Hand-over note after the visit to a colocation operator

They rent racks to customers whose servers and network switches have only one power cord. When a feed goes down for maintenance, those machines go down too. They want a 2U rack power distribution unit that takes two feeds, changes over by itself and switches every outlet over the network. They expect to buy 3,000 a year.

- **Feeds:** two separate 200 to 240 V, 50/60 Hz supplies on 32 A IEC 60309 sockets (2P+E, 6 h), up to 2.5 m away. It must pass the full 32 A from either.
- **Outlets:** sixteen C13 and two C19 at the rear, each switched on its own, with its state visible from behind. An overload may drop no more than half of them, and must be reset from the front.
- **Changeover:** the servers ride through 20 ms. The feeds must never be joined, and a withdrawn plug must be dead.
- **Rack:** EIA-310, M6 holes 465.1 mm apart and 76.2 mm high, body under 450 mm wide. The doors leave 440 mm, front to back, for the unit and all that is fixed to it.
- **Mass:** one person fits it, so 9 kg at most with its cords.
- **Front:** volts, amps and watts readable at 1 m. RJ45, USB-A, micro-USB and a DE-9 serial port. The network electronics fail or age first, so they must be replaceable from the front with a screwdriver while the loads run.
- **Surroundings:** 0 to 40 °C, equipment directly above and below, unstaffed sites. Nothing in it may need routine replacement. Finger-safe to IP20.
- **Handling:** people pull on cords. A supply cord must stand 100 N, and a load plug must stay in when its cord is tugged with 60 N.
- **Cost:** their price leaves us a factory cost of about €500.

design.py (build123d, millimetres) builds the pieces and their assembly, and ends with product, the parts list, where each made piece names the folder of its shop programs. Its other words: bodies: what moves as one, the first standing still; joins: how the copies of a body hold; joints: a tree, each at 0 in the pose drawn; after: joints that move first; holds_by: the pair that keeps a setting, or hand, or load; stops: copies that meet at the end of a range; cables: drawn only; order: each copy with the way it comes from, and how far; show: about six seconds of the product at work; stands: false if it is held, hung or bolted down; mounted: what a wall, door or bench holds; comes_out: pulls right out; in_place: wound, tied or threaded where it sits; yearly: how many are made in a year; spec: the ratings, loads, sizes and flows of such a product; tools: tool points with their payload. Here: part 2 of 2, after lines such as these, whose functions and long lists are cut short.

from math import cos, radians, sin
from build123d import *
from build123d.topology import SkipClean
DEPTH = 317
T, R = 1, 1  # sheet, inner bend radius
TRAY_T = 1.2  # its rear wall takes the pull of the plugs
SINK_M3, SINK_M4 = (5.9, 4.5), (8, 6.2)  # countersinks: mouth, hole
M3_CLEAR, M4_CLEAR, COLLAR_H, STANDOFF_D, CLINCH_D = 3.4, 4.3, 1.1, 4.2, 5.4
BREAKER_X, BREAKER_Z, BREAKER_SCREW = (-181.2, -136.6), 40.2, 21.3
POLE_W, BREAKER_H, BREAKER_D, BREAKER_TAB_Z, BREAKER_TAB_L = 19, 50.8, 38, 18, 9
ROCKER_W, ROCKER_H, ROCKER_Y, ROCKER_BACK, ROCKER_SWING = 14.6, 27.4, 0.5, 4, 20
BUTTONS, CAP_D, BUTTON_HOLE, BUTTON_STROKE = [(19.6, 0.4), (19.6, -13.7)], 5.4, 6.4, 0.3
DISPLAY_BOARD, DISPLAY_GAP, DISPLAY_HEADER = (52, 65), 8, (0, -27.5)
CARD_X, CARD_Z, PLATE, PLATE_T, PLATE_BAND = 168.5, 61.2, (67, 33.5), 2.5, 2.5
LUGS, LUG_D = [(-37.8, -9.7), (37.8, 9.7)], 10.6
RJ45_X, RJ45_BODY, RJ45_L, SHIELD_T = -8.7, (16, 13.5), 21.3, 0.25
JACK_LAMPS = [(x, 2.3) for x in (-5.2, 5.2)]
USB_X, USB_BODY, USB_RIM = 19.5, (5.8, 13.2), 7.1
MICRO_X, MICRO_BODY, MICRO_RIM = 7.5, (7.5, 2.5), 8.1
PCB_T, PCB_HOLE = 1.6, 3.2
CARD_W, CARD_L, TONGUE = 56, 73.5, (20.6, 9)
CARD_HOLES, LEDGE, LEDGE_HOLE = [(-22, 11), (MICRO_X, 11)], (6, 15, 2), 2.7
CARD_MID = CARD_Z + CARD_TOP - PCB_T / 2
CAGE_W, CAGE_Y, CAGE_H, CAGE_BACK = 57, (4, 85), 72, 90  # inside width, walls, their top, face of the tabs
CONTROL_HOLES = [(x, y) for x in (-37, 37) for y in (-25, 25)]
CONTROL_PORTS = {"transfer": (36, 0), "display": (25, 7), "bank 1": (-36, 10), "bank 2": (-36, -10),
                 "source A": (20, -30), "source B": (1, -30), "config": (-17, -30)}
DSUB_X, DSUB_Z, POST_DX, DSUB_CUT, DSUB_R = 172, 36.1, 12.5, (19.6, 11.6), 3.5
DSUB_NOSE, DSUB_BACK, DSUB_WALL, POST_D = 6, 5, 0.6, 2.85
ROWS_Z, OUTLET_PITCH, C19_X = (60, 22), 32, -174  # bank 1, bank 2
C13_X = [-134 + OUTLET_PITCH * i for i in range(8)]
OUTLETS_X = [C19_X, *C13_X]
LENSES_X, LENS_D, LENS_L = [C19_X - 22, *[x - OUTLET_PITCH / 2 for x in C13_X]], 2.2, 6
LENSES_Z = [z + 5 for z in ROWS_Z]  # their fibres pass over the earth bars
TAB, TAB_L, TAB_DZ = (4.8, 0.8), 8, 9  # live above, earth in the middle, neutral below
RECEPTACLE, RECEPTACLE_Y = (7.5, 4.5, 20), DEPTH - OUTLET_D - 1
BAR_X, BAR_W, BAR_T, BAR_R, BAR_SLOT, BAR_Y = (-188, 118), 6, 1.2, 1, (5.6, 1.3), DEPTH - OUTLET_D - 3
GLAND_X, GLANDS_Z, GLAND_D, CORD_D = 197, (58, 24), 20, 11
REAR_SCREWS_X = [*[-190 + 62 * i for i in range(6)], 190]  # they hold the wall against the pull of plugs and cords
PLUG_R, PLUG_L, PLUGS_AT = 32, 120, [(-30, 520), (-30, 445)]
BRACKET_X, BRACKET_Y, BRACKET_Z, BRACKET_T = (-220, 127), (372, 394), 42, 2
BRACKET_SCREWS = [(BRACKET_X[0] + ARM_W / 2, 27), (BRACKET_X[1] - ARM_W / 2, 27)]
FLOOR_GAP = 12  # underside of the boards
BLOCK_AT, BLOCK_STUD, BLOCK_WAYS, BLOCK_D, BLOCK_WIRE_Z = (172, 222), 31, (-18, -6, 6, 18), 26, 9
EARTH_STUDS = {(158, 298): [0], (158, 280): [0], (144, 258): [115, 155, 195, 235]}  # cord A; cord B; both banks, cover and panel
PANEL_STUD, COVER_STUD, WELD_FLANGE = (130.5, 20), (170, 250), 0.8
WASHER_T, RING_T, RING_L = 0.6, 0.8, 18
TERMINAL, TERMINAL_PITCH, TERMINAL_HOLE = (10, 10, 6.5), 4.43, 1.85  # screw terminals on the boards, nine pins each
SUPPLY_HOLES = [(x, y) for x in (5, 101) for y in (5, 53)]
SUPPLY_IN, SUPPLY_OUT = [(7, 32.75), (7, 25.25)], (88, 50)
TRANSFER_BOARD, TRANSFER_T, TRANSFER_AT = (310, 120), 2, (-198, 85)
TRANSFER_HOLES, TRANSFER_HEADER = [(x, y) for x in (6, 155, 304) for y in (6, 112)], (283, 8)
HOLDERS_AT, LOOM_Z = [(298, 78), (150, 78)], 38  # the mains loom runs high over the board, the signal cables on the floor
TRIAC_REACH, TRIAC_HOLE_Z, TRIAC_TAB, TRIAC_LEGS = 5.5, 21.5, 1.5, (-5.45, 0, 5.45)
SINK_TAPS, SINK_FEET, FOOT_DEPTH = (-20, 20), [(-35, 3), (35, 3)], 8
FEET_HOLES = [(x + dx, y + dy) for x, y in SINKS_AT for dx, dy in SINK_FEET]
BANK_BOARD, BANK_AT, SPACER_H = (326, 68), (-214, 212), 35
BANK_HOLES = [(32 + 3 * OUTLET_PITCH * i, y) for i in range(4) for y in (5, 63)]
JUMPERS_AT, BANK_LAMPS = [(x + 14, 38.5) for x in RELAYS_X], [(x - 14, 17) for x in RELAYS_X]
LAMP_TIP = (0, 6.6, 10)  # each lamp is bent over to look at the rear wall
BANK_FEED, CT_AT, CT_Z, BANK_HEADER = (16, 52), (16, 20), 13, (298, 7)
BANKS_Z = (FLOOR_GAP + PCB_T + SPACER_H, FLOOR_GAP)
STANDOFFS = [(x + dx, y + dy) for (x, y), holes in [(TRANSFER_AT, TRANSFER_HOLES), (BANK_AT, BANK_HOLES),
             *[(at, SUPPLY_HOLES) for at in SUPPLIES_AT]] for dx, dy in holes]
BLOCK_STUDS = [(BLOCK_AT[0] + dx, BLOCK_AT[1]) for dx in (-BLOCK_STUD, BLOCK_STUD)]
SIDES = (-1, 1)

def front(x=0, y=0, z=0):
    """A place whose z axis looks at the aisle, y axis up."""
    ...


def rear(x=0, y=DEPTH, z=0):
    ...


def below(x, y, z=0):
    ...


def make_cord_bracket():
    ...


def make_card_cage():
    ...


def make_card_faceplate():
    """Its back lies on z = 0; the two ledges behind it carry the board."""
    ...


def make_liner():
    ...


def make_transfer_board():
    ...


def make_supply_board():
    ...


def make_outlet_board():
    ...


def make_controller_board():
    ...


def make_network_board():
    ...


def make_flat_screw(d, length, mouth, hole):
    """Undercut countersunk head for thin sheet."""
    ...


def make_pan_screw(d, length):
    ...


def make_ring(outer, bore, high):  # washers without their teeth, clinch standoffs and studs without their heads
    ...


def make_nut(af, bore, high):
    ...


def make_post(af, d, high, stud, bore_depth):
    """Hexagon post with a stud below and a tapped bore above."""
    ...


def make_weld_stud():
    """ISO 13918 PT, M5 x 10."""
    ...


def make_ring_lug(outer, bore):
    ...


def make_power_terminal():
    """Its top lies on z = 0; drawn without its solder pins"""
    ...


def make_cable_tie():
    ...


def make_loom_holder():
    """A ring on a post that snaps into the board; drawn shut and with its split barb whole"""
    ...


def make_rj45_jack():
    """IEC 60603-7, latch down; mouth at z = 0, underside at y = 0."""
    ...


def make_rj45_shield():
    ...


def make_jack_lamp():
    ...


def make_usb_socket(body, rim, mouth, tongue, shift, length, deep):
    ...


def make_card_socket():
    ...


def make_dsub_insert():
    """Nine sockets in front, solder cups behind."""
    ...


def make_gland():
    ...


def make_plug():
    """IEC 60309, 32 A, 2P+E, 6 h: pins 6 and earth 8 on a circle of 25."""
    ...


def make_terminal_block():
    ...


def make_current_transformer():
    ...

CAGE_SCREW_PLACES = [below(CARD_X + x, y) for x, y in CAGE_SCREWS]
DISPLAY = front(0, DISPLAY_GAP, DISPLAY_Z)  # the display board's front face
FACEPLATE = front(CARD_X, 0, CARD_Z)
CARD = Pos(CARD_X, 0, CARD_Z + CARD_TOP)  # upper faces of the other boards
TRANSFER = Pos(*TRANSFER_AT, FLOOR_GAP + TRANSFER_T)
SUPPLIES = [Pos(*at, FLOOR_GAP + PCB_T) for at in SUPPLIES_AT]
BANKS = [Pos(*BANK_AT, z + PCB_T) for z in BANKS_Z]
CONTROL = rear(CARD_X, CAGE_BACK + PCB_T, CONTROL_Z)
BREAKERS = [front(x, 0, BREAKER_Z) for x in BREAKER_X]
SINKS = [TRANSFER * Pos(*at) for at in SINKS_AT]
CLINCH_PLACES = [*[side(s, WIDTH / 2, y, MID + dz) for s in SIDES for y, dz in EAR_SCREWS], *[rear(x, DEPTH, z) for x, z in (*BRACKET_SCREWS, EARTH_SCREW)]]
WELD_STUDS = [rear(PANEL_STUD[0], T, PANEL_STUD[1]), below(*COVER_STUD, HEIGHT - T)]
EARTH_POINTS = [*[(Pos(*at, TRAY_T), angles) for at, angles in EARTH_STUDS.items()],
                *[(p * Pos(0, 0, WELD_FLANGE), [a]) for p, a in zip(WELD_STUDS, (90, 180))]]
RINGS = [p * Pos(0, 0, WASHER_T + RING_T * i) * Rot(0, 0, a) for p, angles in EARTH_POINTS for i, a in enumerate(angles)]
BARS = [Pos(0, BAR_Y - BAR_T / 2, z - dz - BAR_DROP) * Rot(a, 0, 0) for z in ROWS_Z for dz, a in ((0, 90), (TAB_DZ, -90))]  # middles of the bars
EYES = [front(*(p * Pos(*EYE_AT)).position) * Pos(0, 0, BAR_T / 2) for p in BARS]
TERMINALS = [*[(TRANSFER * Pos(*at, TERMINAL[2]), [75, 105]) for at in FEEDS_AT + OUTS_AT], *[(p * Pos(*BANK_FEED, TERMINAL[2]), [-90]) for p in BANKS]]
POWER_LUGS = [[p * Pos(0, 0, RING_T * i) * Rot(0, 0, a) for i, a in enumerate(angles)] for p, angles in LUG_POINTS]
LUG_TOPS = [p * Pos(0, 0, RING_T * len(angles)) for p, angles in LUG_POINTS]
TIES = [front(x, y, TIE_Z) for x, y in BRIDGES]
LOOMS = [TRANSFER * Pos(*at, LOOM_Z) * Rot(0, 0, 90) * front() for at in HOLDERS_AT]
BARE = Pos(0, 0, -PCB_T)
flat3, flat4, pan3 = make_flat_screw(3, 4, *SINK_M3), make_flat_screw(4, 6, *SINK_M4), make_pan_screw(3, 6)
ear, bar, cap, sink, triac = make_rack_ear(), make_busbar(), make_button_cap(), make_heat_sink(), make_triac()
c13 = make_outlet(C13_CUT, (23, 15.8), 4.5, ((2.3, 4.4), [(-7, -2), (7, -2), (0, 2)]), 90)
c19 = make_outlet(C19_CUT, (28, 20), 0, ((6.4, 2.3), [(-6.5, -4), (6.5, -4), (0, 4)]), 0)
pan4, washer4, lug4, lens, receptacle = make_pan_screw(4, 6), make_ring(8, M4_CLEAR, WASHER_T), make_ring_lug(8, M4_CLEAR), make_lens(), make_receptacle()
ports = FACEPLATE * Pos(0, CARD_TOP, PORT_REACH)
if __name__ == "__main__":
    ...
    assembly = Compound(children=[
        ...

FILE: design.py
        front(DSUB_X, T, DSUB_Z) * make_dsub_insert(),  # D-sub insert-1
        *[front(DSUB_X + s * POST_DX, 0, DSUB_Z) * make_post(4.75, POST_D, 4.8, 5, 4) for s in SIDES],  # Jack post
        FACEPLATE * make_card_faceplate(),  # Card faceplate-1
        *[FACEPLATE * Pos(*at, PLATE_T) * make_flat_screw(3, 6, *SINK_M3) for at in LUGS],  # Card screw
        CARD * BARE * make_network_board(),  # Network board-1

        *[CARD * Pos(*at) * make_pan_screw(2.5, 6) for at in CARD_HOLES],  # Ledge screw
        *[CARD * below(*at, -PCB_T - LEDGE[2]) * make_nut(5, 2.5, 2) for at in CARD_HOLES],  # Ledge nut
        ports * Pos(RJ45_X, 0) * make_rj45_jack(),  # RJ45 jack-1
        ports * Pos(RJ45_X, 0) * make_rj45_shield(),  # RJ45 shield-1
        ports * Pos(RJ45_X, 0) * Pos(*JACK_LAMPS[0]) * make_jack_lamp(),  # Link lamp-1
        ports * Pos(RJ45_X, 0) * Pos(*JACK_LAMPS[1]) * make_jack_lamp(),  # Traffic lamp-1
        ports * Pos(USB_X, USB_BODY[1] / 2) * make_usb_socket(USB_BODY, USB_RIM, (5.1, 12.5), (1.8, 11.1), (-1.1, 0), 19.5, 9),  # USB-A socket-1
        ports * Pos(MICRO_X, MICRO_BODY[1] / 2, -0.5) * make_usb_socket(MICRO_BODY, MICRO_RIM, (6.9, 1.85), (5, 0.6), (0, 0.3), 5.5, 3.5),  # Micro-USB socket-1
        Pos(CARD_X, 0, 0) * make_card_cage(),  # Card cage-1
        *[p * flat3 for p in CAGE_SCREW_PLACES],  # Cage screw
        CONTROL * BARE * make_controller_board(),  # Controller board-1
        *[CONTROL * Pos(*at) * make_pan_screw(3, 5) for at in CONTROL_HOLES],  # Controller screw
        front(CARD_X, CAGE_BACK, CARD_MID) * make_card_socket(),  # Card socket-1
        *[Pos(*at) * make_ring(STANDOFF_D, 3, FLOOR_GAP) for at in STANDOFFS],  # Standoff
        Pos(0, 0, TRAY_T) * make_liner(),  # Liner-1
        TRANSFER * Pos(0, 0, -TRANSFER_T) * make_transfer_board(),  # Transfer board-1
        *[p * sink for p in SINKS],  # Heat sink
        *[p * Pos(x, 0) * triac for p in SINKS for x in SINK_TAPS],  # Triac
        *[p * front(x, -TRIAC_TAB, TRIAC_HOLE_Z) * pan3 for p in SINKS for x in SINK_TAPS],  # Triac screw
        *[TRANSFER * below(*at, -TRANSFER_T) * make_pan_screw(3, 8) for at in FEET_HOLES],  # Sink screw
        *[p * BARE * make_supply_board() for p in SUPPLIES],  # Supply board
        *[p * BARE * make_outlet_board() for p in BANKS],  # Outlet board
        *[p * Pos(*CT_AT) * make_current_transformer() for p in BANKS],  # Current transformer
        *[BANKS[1] * Pos(*at) * make_post(5.5, 3, SPACER_H, 6, 8) for at in BANK_HOLES],  # Spacer
        *[BANKS[0] * Pos(*at) * pan3 for at in BANK_HOLES],  # Bank screw
        *[p * Pos(*at) * pan3 for p, holes in [(TRANSFER, TRANSFER_HOLES), *[(p, SUPPLY_HOLES) for p in SUPPLIES]] for at in holes],  # Board screw
        *[rear(x, DEPTH, z) * c13 for z in ROWS_Z for x in C13_X],  # C13 outlet
        *[rear(C19_X, DEPTH, z) * c19 for z in ROWS_Z],  # C19 outlet
        *[front(x, RECEPTACLE_Y, z + TAB_DZ) * receptacle for z in ROWS_Z for x in OUTLETS_X],  # Receptacle
        *[rear(x, DEPTH, z) * lens for z in LENSES_Z for x in LENSES_X],  # Outlet lens
        *[p * Pos(0, 0, -BAR_T / 2) * bar for p in BARS],  # Busbar
        *[p * make_power_terminal() for p, _ in TERMINALS],  # Power terminal
        *[p * lug4 for lugs in POWER_LUGS for p in lugs],  # Power lug
        *[p * washer4 for p in LUG_TOPS],  # Lug washer
        *[p * Pos(0, 0, WASHER_T) * pan4 for p in LUG_TOPS[:len(TERMINALS)]],  # Terminal screw
        *[p * below(0, 0, -BAR_T) * make_pan_screw(4, 8) for p in EYES],  # Bar screw
        *[p * Pos(0, 0, WASHER_T) * make_nut(7, 4, 3.2) for p in LUG_TOPS[len(TERMINALS):]],  # Bar nut
        *[p * make_cable_tie() for p in TIES],  # Cable tie
        *[TRANSFER * Pos(*at) * make_loom_holder() for at in HOLDERS_AT],  # Loom holder
        Pos() * make_cord_bracket(),  # Cord bracket-1

        *[rear(x, DEPTH + BRACKET_T, z) * pan4 for x, z in BRACKET_SCREWS],  # Bracket screw
        *[rear(GLAND_X, DEPTH, z) * make_gland() for z in GLANDS_Z],  # Gland
        *[front(GLAND_X, DEPTH - TRAY_T, z) * make_nut(26, GLAND_D, 6) for z in GLANDS_Z],  # Gland nut
        *[Pos(*at, PLUG_R) * Rot(0, 0, -90) * Rot(90, 0, 0) * make_plug() for at in PLUGS_AT],  # Plug
        *[Pos(*at) * make_ring(4, 0, 12) for at in BLOCK_STUDS],  # Block stud
        Pos(*BLOCK_AT, TRAY_T) * make_terminal_block(),  # Terminal block-1
        *[Pos(*at, TRAY_T + 5) * make_nut(7, 4, 5) for at in BLOCK_STUDS],  # Block nut
        *[Pos(*at) * make_ring(5, 0, 12) for at in EARTH_STUDS],  # Earth stud
        *[p * make_weld_stud() for p in WELD_STUDS],  # Weld stud
        *[p * make_ring(10, 5.3, WASHER_T) for p, _ in EARTH_POINTS],  # Stud washer
        *[p * make_ring_lug(9.5, 5.3) for p in RINGS],  # Ring lug
        *[p * Pos(0, 0, WASHER_T + RING_T * len(lugs)) * make_nut(8, 5, 4.7) for p, lugs in EARTH_POINTS],  # Earth nut
        CLINCH_PLACES[-1] * washer4,  # Earth washer-1
        CLINCH_PLACES[-1] * Pos(0, 0, WASHER_T) * pan4,  # Earth screw-1
    ])


# ---------------------------------------------------------------- wiring

def on(place, x, y, z=0):
    return tuple(round(v, 2) for v in (place * Pos(x, y, z)).position)


def wire(d, colour, *points, heading=None):
    """A cable that runs smoothly through the points; with a heading, it passes each of them that way."""
    p = [Vector(q) for q in points]
    legs = [(b - a).normalized() for a, b in zip(p, p[1:])]
    ways = [heading or (a + b).normalized() for a, b in zip(legs[:1] + legs, legs + legs[-1:])]
    return {"d": d, "finish": colour, "through": [["frame", list(q), [round(v, 3) for v in way]] for q, way in zip(points, ways)]}


def riser(place, at, high):
    """From a terminal straight up."""
    return [on(place, *at), on(place, *at, high)]


def tied(ring, slot, slots=3):
    """One of the places round the inside of a cable tie or holder."""
    return on(ring * Rot(0, 0, 360 * (slot + 0.5) / slots), 0, -0.75 * slots)


def wiring():
    live, neutral, earth, signal = "brown plastic", "blue plastic", "#8fb520 plastic", "grey plastic"
    bx, by = BLOCK_AT
    jacket_y, receptacle_y = DEPTH - 16, RECEPTACLE_Y - RECEPTACLE[2]
    feeds, outs, bank_feeds, bars = POWER_LUGS[:4], POWER_LUGS[4:6], POWER_LUGS[6:8], POWER_LUGS[8:]
    port = lambda name: riser(CONTROL, CONTROL_PORTS[name], 18)[::-1]
    into = lambda lug: [on(lug, RING_L + 6, 0, 4), on(lug, RING_L, 0, 2.2)]
    out_of = lambda lug: into(lug)[::-1]
    loom = lambda slot: [tied(ring, slot, 5) for ring in LOOMS]
    cables, held = [], (2, 1, 1, 0)  # holders that each feed passes
    for n, (z, (px, py)) in enumerate(zip(GLANDS_Z, PLUGS_AT)):  # cords, drawn shorter than their 3.05 m
        high = (55, 32)[n]
        cables.append(wire(CORD_D, "black rubber", (GLAND_X, jacket_y, z), (GLAND_X, DEPTH + 28, z), (GLAND_X + 45, 385 - 15 * n, high),
                           (305, 390 - 15 * n, high), (345 - 8 * n, 440 - 35 * n, high), (315, py, high - 2), (px + PLUG_L + 30, py, PLUG_R), (px + PLUG_L - 30, py, PLUG_R)))
        slack = ([(GLAND_X + 10, 290, 56), (GLAND_X + 15, 286, 28)], [(GLAND_X + 11, 281, 28), (GLAND_X + 6, 270, 17)])[n]
        cables.append(wire(4, earth, (GLAND_X + 3, jacket_y, z + 2), *slack, *into(RINGS[n])))  # the last core to go taut if the cord slips
    for i, (feed_lug, tap_lug) in enumerate(feeds):  # cord core, block to transfer board, 1.5 mm2 tap to the supply, output to the breaker
        pole, n = divmod(i, 2)
        colour, x, z = (live, neutral)[pole], bx + BLOCK_WAYS[i], TRAY_T + BLOCK_WIRE_Z
        tap, out_lug = riser(SUPPLIES[n], SUPPLY_IN[pole], 26), outs[pole][1 - n]
        cables += [
            wire(4, colour, (GLAND_X + 2 * pole, jacket_y, GLANDS_Z[n] + 2 - 4 * pole), (GLAND_X + 3 * pole, jacket_y - 20, GLANDS_Z[n]),
                 (x, by + 32, z + 3), (x, by + BLOCK_D / 2 - 6, z)),
            wire(4.5, colour, (x, by - BLOCK_D / 2 + 6, z), (x, by - 22, z), tied(TIES[3], i, 4), (160, 158 + 4 * i, 26), (128, 158 + 4 * i, 48),
                 *loom(i)[:held[i]], on(feed_lug, RING_L + 14, -6, 18), *into(feed_lug)),
            wire(3, colour, *out_of(tap_lug), on(tap_lug, RING_L, 0, 24), on(tap_lug, -10, 0, 40), (tap[1][0], 80, 58 + 4 * pole), *tap[::-1]),
            wire(4, colour, *out_of(out_lug), on(out_lug, RING_L, 0, 24), on(out_lug, -20, 0, 46 + 4 * n), on(BREAKERS[n], POLE_W * pole, BREAKER_TAB_Z, -72),
                 on(BREAKERS[n], POLE_W * pole, BREAKER_TAB_Z, -T - BREAKER_D - BREAKER_TAB_L))]
    for n, (bank, z) in enumerate(zip(BANKS, ROWS_Z)):
        load = [[on(BREAKERS[n], x, -BREAKER_TAB_Z, -T - BREAKER_D - d) for d in (BREAKER_TAB_L, 24)] for x in (0, POLE_W)]
        (earth_lug,), (neutral_lug,) = bars[2 * n:2 * n + 2]
        cables += [
            wire(4, live, *load[0], (-205, 88, 20), tied(TIES[4], 2 * n), (-206, 178, 12), on(bank, CT_AT[0], -12, CT_Z), on(bank, *CT_AT, CT_Z), *into(*bank_feeds[n])),
            wire(4, neutral, *load[1], (load[1][1][0], 92, 48), (-95, 150, 54), *loom(3 + n)[::-1], (126, 176, 56), (140 + 5 * n, 235, 50),
                 (146, 278, z - 4), *into(neutral_lug)),
            wire(4, earth, *out_of(earth_lug), (139 - 14 * n, 283, z - 6), *into(RINGS[2 + n])),
            wire(3.5, signal, *riser(bank, BANK_HEADER, 18), (108, 226, BANKS_Z[n] + 20), (126, 224, 16), tied(TIES[2], n), tied(TIES[1], n), (146, 130, 10), (196, 124, 18), *port(f"bank {n + 1}")),
            wire(3, signal, *riser(SUPPLIES[n], SUPPLY_OUT, 18), *[(20, 82, 30), (70, 82, 28)] * (1 - n), (116, 82, 22), (121, 102, 14 + 4 * n), (134, 116, 14 + 4 * n), *port("source " + "AB"[n]))]
        for x, lens_x, jumper, lamp in zip(OUTLETS_X, LENSES_X, JUMPERS_AT, BANK_LAMPS):  # an outlet's live, and the optical fibre from its lamp to its lens
            past_spacer = [(lens_x + 5, BANK_AT[1] + BANK_HOLES[1][1], LENSES_Z[n])] * (x != C19_X)
            cables += [wire(3, live, *riser(bank, jumper, 14), (x + 2, receptacle_y - 6, z + TAB_DZ + 1), (x, receptacle_y, z + TAB_DZ)),
                       wire(2, "clear", on(bank * Pos(*lamp), *LAMP_TIP), *past_spacer, (lens_x, DEPTH - LENS_L, LENSES_Z[n]), heading=BEHIND)]
    return cables + [
        wire(4, earth, *out_of(RINGS[4]), (120, 246, 28), (150, 205, 62), (126, 228, 74), *into(RINGS[7])),  # with slack to lift the cover
        wire(4, earth, *out_of(RINGS[5]), tied(TIES[2], 2), tied(TIES[1], 2), (119, 100, 8), (121, 82, 8), tied(TIES[0], 2), (130, 34, 26), (130, 16, 48), *into(RINGS[6])),
        wire(3.5, signal, *riser(TRANSFER, TRANSFER_HEADER, 18), (108, 98, 42), (120, 112, 42), *port("transfer")),
        wire(3.5, signal, on(DISPLAY, *DISPLAY_HEADER, -PCB_T), on(DISPLAY, *DISPLAY_HEADER, -10), (16, 20, 26), (34, 14, 8), (108, 14, 8), (127, 32, 8), tied(TIES[0], 1),
             (121, 82, 24), (120, 100, 52), (134, 118, 52), *port("display")),
        wire(3, signal, (DSUB_X, T + 8, DSUB_Z), (DSUB_X, 25, DSUB_Z), (DSUB_X + 10, 60, 40), (186, 82, 41), (194, 87.5, 41), (212, 87, 41), (217, 96, 38), (200, 112, 16), *port("config"))]


# ---------------------------------------------------------------- product

def copies(name, count, first=1):
    return [f"{name}-{i}" for i in range(first, first + count)]


def made(name, material, finish):
    return {name: {"folder": name.lower().replace(" ", "_"), "material": material, "finish": finish}}


def thread(male, d, pitch, z0, z1, x=0, y=0):
    return {"male": male, "d": d, "pitch": pitch, "from": [x, y, z0], "to": [x, y, z1]}


def unit(name, finish, grams, material="PA6 V0", **more):
    return {"bought": name, "finish": finish, "material": material, "grams": grams, **more}


def put(names, way=(0, 0, 1), travel=100):
    return {"put": [names] if isinstance(names, str) else names, "from": list(way), "travel": travel}


AISLE, BEHIND, UP, DOWN, LEFT, RIGHT = (0, -1, 0), (0, 1, 0), (0, 0, 1), (0, 0, -1), (-1, 0, 0), (1, 0, 0)
BLACK, DARK_STEEL = "#343634 paint", "blackened steel"
FLAT_M3 = {length: unit(f"countersunk undercut screw M3x{length}, cross recess", DARK_STEEL, 0.4, "steel", threads=[thread(True, 3, 0.5, -0.9, -length)])
           for length in (4, 6)}
BREAKER = "two-pole magnetic rocker circuit breaker 250 V 20 A"
SWITCH = "tactile switch 6 x 6 x 8.5, 3.5 N, 12 V 50 mA"
DSUB = "D-sub DE-9 socket, solder cups, 4-40 inserts"
JACK = "RJ45 jack, shielded, with magnetics and two LEDs"
ROWS = [[f"C19 outlet-{n + 1}", *copies("C13 outlet", 8, 8 * n + 1)] for n in (0, 1)]
OUTLET_COPIES = ROWS[0] + ROWS[1]
NEUTRAL_BARS = ["Busbar-2", "Busbar-4"]  # the other two are the earth bars
LIVE_HARDWARE = [*copies("Power terminal", 8), *copies("Terminal screw", 8), *copies("Power lug", 14), "Power lug-16", "Power lug-18",
                 *[f"Bar {name}-{i}" for name in ("screw", "nut") for i in (2, 4)]]
DIGITS = copies("Large digit", 3) + copies("Small digit", 2)
CARD_PORTS = ["RJ45 jack-1", "USB-A socket-1", "Micro-USB socket-1"]
JACK_PARTS = ["RJ45 jack-1", "RJ45 shield-1", "Link lamp-1", "Traffic lamp-1"]
FLOOR_HARDWARE = copies("Standoff", len(STANDOFFS)) + copies("Block stud", 2) + copies("Earth stud", 3)
UNSCREWED = 8 * 360

product = {
    "name": "2U switched rack PDU with automatic transfer",
    "yearly": 3000,
    "pieces": {
        **made("Base tray", "galvanised steel DX51D", BLACK), **made("Top cover", "steel DC01", BLACK),
        **made("Front panel", "steel DC01", BLACK), **made("Rack ear", "steel DC01", BLACK), **made("Cord bracket", "steel DC01", BLACK),
        **made("Card cage", "galvanised steel DX51D", "zinc steel"),
        **made("Card faceplate", "PC-ABS V0", "#3b3b40 plastic"),
        **made("Overlay", "PC", "#58595d plastic"), **made("Button cap", "ABS", "#f2909c plastic"),
        **made("Heat sink", "aluminium 6063-T6", "#1c1c1e anodised"),
        **made("Busbar", "copper", "tin"), **made("Liner", "PC V0", "black plastic"),
        **{k: v for name in ("Transfer", "Supply", "Outlet", "Controller", "Display", "Network")
           for k, v in made(name + " board", "FR4", "#17482c plastic").items()},
        **{name + " screw": FLAT_M3[4] for name in ("Panel", "Cover", "Cage")}, "Card screw": FLAT_M3[6],
        "Ear screw": unit("countersunk undercut screw M4x6, cross recess", DARK_STEEL, 0.8, "steel", threads=[thread(True, 4, 0.7, -1.1, -6)]),
        "Clinch nut": {"bought": "CLINCH M4"}, "Controller screw": {"bought": "ISO7045 M3x5"},
        "Breaker screw": {"bought": "ISO7045 M3x6", "finish": DARK_STEEL},
        **{name + " screw": {"bought": "ISO7045 M3x6"} for name in ("Display", "Triac", "Bank", "Board")},
        "Sink screw": {"bought": "ISO7045 M3x8"}, **{name + " screw": {"bought": "ISO7045 M4x6"} for name in ("Earth", "Terminal", "Bracket")},
        "Bar screw": {"bought": "ISO7045 M4x8"}, "Bar nut": {"bought": "ISO4032 M4"},
        "Ledge screw": {"bought": "ISO7045 M2.5x6"}, "Ledge nut": {"bought": "ISO4032 M2.5"},
        "Standoff": {"bought": "STANDOFF M3x12"}, "Display standoff": {"bought": "STANDOFF M3x8"},
        "Block stud": {"bought": "STUD M4x12"}, "Block nut": {"bought": "ISO10511 M4"},
        "Earth stud": {"bought": "STUD M5x12"}, "Earth nut": {"bought": "ISO4032 M5"},
        "Weld stud": unit("weld stud ISO 13918 PT M5x10", "copper", 1.6, "steel", threads=[thread(True, 5, 0.8, WELD_FLANGE, 10)]),
        "Stud washer": unit("toothed washer DIN 6798 M5", "zinc steel", 0.3, "steel"),
        **{name + " washer": unit("toothed washer DIN 6798 M4", "zinc steel", 0.2, "steel") for name in ("Earth", "Lug")},
        "Ring lug": unit("crimp ring terminal M5 for 4 mm2", "tin", 1.5, "copper"),
        "Power lug": unit("crimp ring terminal M4, barrel to suit its wire", "tin", 1.3, "copper"),
        "Power terminal": unit("board screw terminal M4, Wuerth 74650194, 85 A", "tin", 4, "brass", threads=[thread(False, 4, 0.7, 0, -TERMINAL[2])]),
        "Receptacle": unit("push-on receptacle 4.8 x 0.8, fully insulated, 20 A", "#2f62c8 plastic", 1, "brass"),
        "Outlet lens": unit("snap-in lens with a 2 mm optical fibre and its clip for the LED", "#30c050 plastic", 0.05, "PC V0"),
        "Cable tie": unit("cable tie 3.6 x 100", "white plastic", 0.4, flexible=True),
        "Loom holder": unit("twist-lock wire holder on a snap-in post", "white plastic", 1.2),
        "Spacer": unit("hexagon spacer M3x35, male-female", "brass", 7, "brass", threads=[thread(True, 3, 0.5, 0, -6), thread(False, 3, 0.5, SPACER_H, SPACER_H - 8)]),
        "Breaker": unit(BREAKER, "#2c2d2d plastic", 125, threads=[thread(False, 3, 0.5, -T, -T - 7, y=s * BREAKER_SCREW) for s in SIDES]),
        "Rocker": unit(BREAKER, "#4c4d50 plastic", 3),
        **{f"{size} {part}": unit(f"seven-segment LED digit {inches} in, green, common cathode", finish, grams)
           for size, inches in (("Large", 0.39), ("Small", 0.3)) for part, finish, grams in (("digit", "black plastic", 1), ("segments", "#22d860 plastic", 0.1))},
        "Lamp": unit("LED 1.8 mm tower, green, 2 V 10 mA", "#30c050 plastic", 0.1, "epoxy"),
        "Tact switch": unit(SWITCH, "black plastic", 0.3), "Plunger": unit(SWITCH, "black plastic", 0.1),
        "D-sub socket": unit(DSUB, "nickel", 5, "steel", threads=[thread(False, POST_D, 0.635, 0, -4, x=s * POST_DX) for s in SIDES]),
        "D-sub insert": unit(DSUB, "black plastic", 2, "PBT-GF30 V0"),
        "Jack post": unit("D-sub jack post 4-40", "nickel", 1, "brass", threads=[thread(True, POST_D, 0.635, 0, -5)]),
        "RJ45 jack": unit(JACK, "black plastic", 4), "RJ45 shield": unit(JACK, "nickel", 2, "brass"),
        "Link lamp": unit(JACK, "#70c890 plastic", 0.1), "Traffic lamp": unit(JACK, "#d0c860 plastic", 0.1),
        "USB-A socket": unit("USB type A socket, upright", "nickel", 2.5, "steel"),
        "Micro-USB socket": unit("USB micro-B socket", "nickel", 0.3, "steel"),
        "Card socket": unit("card edge connector 2 x 8, 2.54 pitch", "black plastic", 3, "PBT-GF30 V0"),
        "Triac": unit("snubberless triac T5035H-8PI, 800 V 50 A, 2000 V/us, insulated tab", "black plastic", 4.5, "epoxy"),
        "Current transformer": unit("current transformer 1000:1, 20 A, board mount", "black plastic", 16),
        "C13 outlet": unit("IEC 60320 C13 snap-in outlet 250 V 10 A", "black plastic", 11),
        "C19 outlet": unit("IEC 60320 C19 snap-in outlet 250 V 16 A", "black plastic", 16),
        "Gland": unit("cable gland M20 x 1.5 with cord clamp", "black plastic", 10, threads=[thread(True, GLAND_D, 1.5, 0, -10)]),
        "Gland nut": unit("gland locknut M20 x 1.5", "black plastic", 2, threads=[thread(False, GLAND_D, 1.5, 0, 6)]),
        "Plug": unit("IEC 60309 plug 2P+E 230 V 32 A on a 3.05 m cord", "#1f5fb4 plastic", 200),  # weighed without the cord's 650 g
        "Terminal block": unit("feed-through terminal block, 4 ways, 450 V 41 A", "#c8c4b4 plastic", 55),
    },
    "bodies": {
        "frame": ["Base tray-1"],
        **{f"rocker {i}": [f"Rocker-{i}"] for i in (1, 2)},
        **{f"button {i}": [f"Plunger-{i}", f"Button cap-{i}"] for i in (1, 2)},
        **{f"card screw {i}": [f"Card screw-{i}"] for i in (1, 2)},
        "card": ["Card faceplate-1", "Network board-1", *CARD_PORTS, *JACK_PARTS[1:], *copies("Ledge screw", 2), *copies("Ledge nut", 2)],
    },
    "joins": [
        *[[c, "Base tray-1", "press"] for c in FLOOR_HARDWARE + copies("Clinch nut", len(CLINCH_PLACES))],  # self-clinching
        *[[c, "Front panel-1", "press"] for c in copies("Display standoff", 4)],
        ["Weld stud-1", "Front panel-1", "weld"], ["Weld stud-2", "Top cover-1", "weld"],  # by capacitor discharge, before the powder coat
        ["Overlay-1", "Front panel-1", "glue"], ["Liner-1", "Base tray-1", "glue"],
        *[[c, "Base tray-1", "snap"] for c in OUTLET_COPIES + copies("Outlet lens", 18)],
        *[[c, "Base tray-1", "tie"] for c in copies("Cable tie", len(TIES))], *[[c, "Transfer board-1", "snap"] for c in copies("Loom holder", 2)],
        *[[r, c, "press"] for r, c in zip(copies("Receptacle", 18), OUTLET_COPIES)],
        *[[b, c, "solder"] for n, row in enumerate(ROWS) for b in copies("Busbar", 2, 2 * n + 1) for c in row],
        *[[c, "Display board-1", "solder"] for c in DIGITS + copies("Lamp", 9) + copies("Tact switch", 2)],
        *[[c, "Network board-1", "solder"] for c in CARD_PORTS],
        *[[c, "Transfer board-1", "solder"] for c in copies("Triac", 4) + copies("Power terminal", 6)],
        ["Card socket-1", "Controller board-1", "solder"],
        *[[c, f"Outlet board-{i}", "solder"] for i in (1, 2) for c in (f"Current transformer-{i}", f"Power terminal-{6 + i}")],
        *[[f"Button cap-{i}", f"Plunger-{i}", "press"] for i in (1, 2)],  # the cap's flange behind the panel keeps it from coming off
    ],
    "joints": [
        *[{"name": f"breaker {i}", "type": "hinge", "on": "frame", "moves": f"rocker {i}", "at": [x, ROCKER_Y, BREAKER_Z], "axis": RIGHT,
           "range": [0, ROCKER_SWING], "holds_by": [f"Rocker-{i}", f"Breaker-{i}"]} for i, x in enumerate(BREAKER_X, 1)],
        *[{"name": f"press {i}", "type": "slide", "on": "frame", "moves": f"button {i}", "at": on(DISPLAY, *at), "axis": BEHIND,
           "range": [0, BUTTON_STROKE], "holds_by": [f"Plunger-{i}", f"Tact switch-{i}"]} for i, at in enumerate(BUTTONS, 1)],  # its dome springs it back: it keeps no setting
        *[{"name": f"unscrew {i}", "type": "screw", "on": "frame", "moves": f"card screw {i}", "at": on(FACEPLATE, *at), "axis": AISLE,
           "pitch": 0.5, "range": [0, UNSCREWED], "comes_out": True} for i, at in enumerate(LUGS, 1)],
        {"name": "swap", "type": "slide", "on": "frame", "moves": "card", "at": [CARD_X, 0, CARD_MID], "axis": AISLE,
         "range": [0, CARD_L + TONGUE[1]], "comes_out": True, "after": {"unscrew 1": UNSCREWED, "unscrew 2": UNSCREWED}},
    ],
    "stops": [
        *[{"joint": f"breaker {i}", "at": at, "between": [f"Rocker-{i}", f"Breaker-{i}"]} for i in (1, 2) for at in (0, ROCKER_SWING)],
        *[{"joint": f"press {i}", "at": at, "between": [f"Plunger-{i}", f"Tact switch-{i}"]} for i in (1, 2) for at in (0, BUTTON_STROKE)],
        {"joint": "swap", "at": 0, "between": ["Card faceplate-1", "Front panel-1"]},
    ],
    "cables": wiring(),
    "order": [  # each wire is fitted before the board or cover over it, and the cords are in their glands before the case is shut
        {"put": ["Base tray-1"]},
        put(FLOOR_HARDWARE, DOWN, 15), put(copies("Clinch nut", 4), RIGHT, 5), put(copies("Clinch nut", 4, 5), LEFT, 5), put(copies("Clinch nut", 3, 9), AISLE, 5),
        put("Liner-1"), put(OUTLET_COPIES, BEHIND, 35), put(copies("Outlet lens", 18), BEHIND, 10),
        *[{"group": f"bar {i}", "steps": [{"put": [f"Busbar-{i}"]}, put(f"Bar screw-{i}", BEHIND, 12),
                                          *[put(c, AISLE, 12) for c in (f"Power lug-{14 + i}", f"Lug washer-{8 + i}", f"Bar nut-{i}")]]} for i in (4, 3, 2, 1)],
        *[{"put": [f"@bar {i}"], "path": [[0, -TAB_L, 0], [0, 0, 100]]} for i in (4, 3, 2, 1)],
        put(copies("Gland", 2), BEHIND, 15), {"put": copies("Gland nut", 2), "path": [[0, -15, 0], [0, 0, 100]]},
        put("Terminal block-1"), put(copies("Block nut", 2)), put(copies("Stud washer", 3)), *[put(c) for c in copies("Ring lug", 6)], put(copies("Earth nut", 3)),
        put("Earth washer-1", BEHIND, 10), put("Earth screw-1", BEHIND, 10),
        *[{"group": f"sink {i}", "steps": [{"put": [f"Heat sink-{i}"]}, *[put(copies(c, 2, 2 * i - 1), AISLE, 12) for c in ("Triac", "Triac screw")]]} for i in (1, 2)],
        {"group": "transfer", "steps": [{"put": ["Transfer board-1"]}, put(copies("Power terminal", 6)), put("@sink 1"), put("@sink 2"),
                                        put(copies("Sink screw", 4), DOWN, 12), put(copies("Loom holder", 2))]},
        put("@transfer"), put(copies("Supply board", 2)), put(copies("Board screw", 14)),
        put(copies("Power lug", 12)[::2]), put(copies("Power lug", 12)[1::2]), put(copies("Lug washer", 6)), put(copies("Terminal screw", 6)),

        *[{"group": f"bank {i}", "steps": [{"put": [f"Outlet board-{i}"]}, put([f"Current transformer-{i}", f"Power terminal-{6 + i}"]),
                                           *[put(c) for c in (f"Power lug-{12 + i}", f"Lug washer-{6 + i}", f"Terminal screw-{6 + i}")]]} for i in (1, 2)],
        put("@bank 2"), put(copies("Spacer", 8)), put(copies("Receptacle", 9, 10), AISLE, 10),
        put("@bank 1"), put(copies("Bank screw", 8)), put(copies("Receptacle", 9), AISLE, 10),
        {"group": "controller", "steps": [{"put": ["Controller board-1"]}, put("Card socket-1", AISLE, 10)]},
        {"group": "cage", "steps": [{"put": ["Card cage-1"]}, put("@controller", BEHIND, 25), put(copies("Controller screw", 4), BEHIND, 10)]},
        put("@cage"), put(copies("Cage screw", 4), DOWN, 10),
        {"group": "display", "steps": [{"put": ["Display board-1"]}, put(copies("Lamp", 9), AISLE, 12),
                                       *[put([c, c.replace("digit", "segments")], AISLE, 12) for c in DIGITS],
                                       *[put([f"Tact switch-{i}", f"Plunger-{i}"], AISLE, 12) for i in (1, 2)], put(copies("Button cap", 2), AISLE, 12)]},
        {"group": "panel", "steps": [{"put": ["Front panel-1"]}, *[put(c, BEHIND, 15) for c in ("Weld stud-1", "Stud washer-4", "Ring lug-7", "Earth nut-4")],
                                     put(copies("Display standoff", 4), AISLE, 12), put("@display", BEHIND, 20),
                                     put(copies("Display screw", 4), BEHIND, 10), put("Overlay-1", AISLE, 10),
                                     *[put([f"Breaker-{i}", f"Rocker-{i}"], BEHIND, 20) for i in (1, 2)], put(copies("Breaker screw", 4), AISLE, 10),
                                     put(["D-sub socket-1", "D-sub insert-1"], BEHIND, 15), put(copies("Jack post", 2), AISLE, 10)]},
        put("@panel", AISLE, 55), put([c for c in copies("Panel screw", 6) if c != "Panel screw-4"], AISLE, 10),
        {"put": copies("Cable tie", len(TIES)), "in_place": "tied"},
        {"group": "cover", "steps": [{"put": ["Top cover-1"]}, *[put(c, DOWN, 15) for c in ("Weld stud-2", "Stud washer-5", "Ring lug-8", "Earth nut-5")]]},
        put("@cover", UP, 15), put("Panel screw-4", AISLE, 10),
        put(copies("Cover screw", 3), LEFT, 10), put(copies("Cover screw", 3, 4), RIGHT, 10), put(copies("Cover screw", len(REAR_SCREWS_X), 7), BEHIND, 10),
        put("Cord bracket-1", BEHIND, 10), put(copies("Bracket screw", 2), BEHIND, 10),
        put("Rack ear-1", RIGHT, 10), put("Rack ear-2", LEFT, 10), put(copies("Ear screw", 4), LEFT, 30), put(copies("Ear screw", 4, 5), RIGHT, 30),
        {"group": "card", "steps": [{"put": ["Network board-1"]}, put(JACK_PARTS, UP, 20), put(CARD_PORTS[1:], UP, 20), put("Card faceplate-1", AISLE, 25),
                                    put(copies("Ledge screw", 2), UP, 30), put(copies("Ledge nut", 2), DOWN, 15)]},
        put("@card", AISLE, 95), put(copies("Card screw", 2), AISLE, 10), put(copies("Plug", 2)),
    ],
    "show": [
        {"light": True, "seconds": 1},
        {"move": {"press 2": BUTTON_STROKE}, "seconds": 0.4}, {"move": {"press 2": 0}, "seconds": 0.4},
        {"move": {"press 1": BUTTON_STROKE}, "seconds": 0.4}, {"move": {"press 1": 0}, "seconds": 0.4},
        {"move": {"breaker 1": ROCKER_SWING}, "seconds": 0.8}, {"move": {"breaker 2": ROCKER_SWING}, "seconds": 0.8},
        {"move": {"breaker 1": 0}, "seconds": 0.8}, {"move": {"breaker 2": 0}, "seconds": 0.8},
    ],
    "stands": False,
    "mounted": copies("Rack ear", 2),
    "spec": {
        "grams": 6210, "volts": 230, "watts": 7400, "ip": 20,  # watts: what it passes on to its outlets
        "mates": [["Rack ear-1", "rack 19 2U"], ["C13 outlet-1", "C13"], ["C19 outlet-1", "C19"], ["Plug-1", "IEC 60309 32"], ["RJ45 jack-1", "RJ45 jack"]],
        "swap": {"pull": AISLE, "grip": "Card faceplate-1", "tools": True, "undo": copies("Card screw", 2)},
        "air": {"in": AISLE, "watts": 30, "rise": 15},  # no fan: by draught and through the skin, about 12 K standing free and 18 between neighbours
        "loads": [{"on": "C13 outlet-4", "newtons": 50, "way": BEHIND}, {"on": "C19 outlet-1", "newtons": 60, "way": BEHIND},  # withdrawal forces, IEC 60320
                  {"on": "Gland-1", "newtons": 100, "way": BEHIND}, {"on": "Cord bracket-1", "newtons": 60, "way": BEHIND}],  # pulls on cords
        "amps": {c: 16 for c in NEUTRAL_BARS},
        "live": {c: 230 for c in [*NEUTRAL_BARS, *LIVE_HARDWARE, *copies("Triac", 4), "Transfer board-1", *copies("Supply board", 2), *copies("Outlet board", 2)]},
    },
}
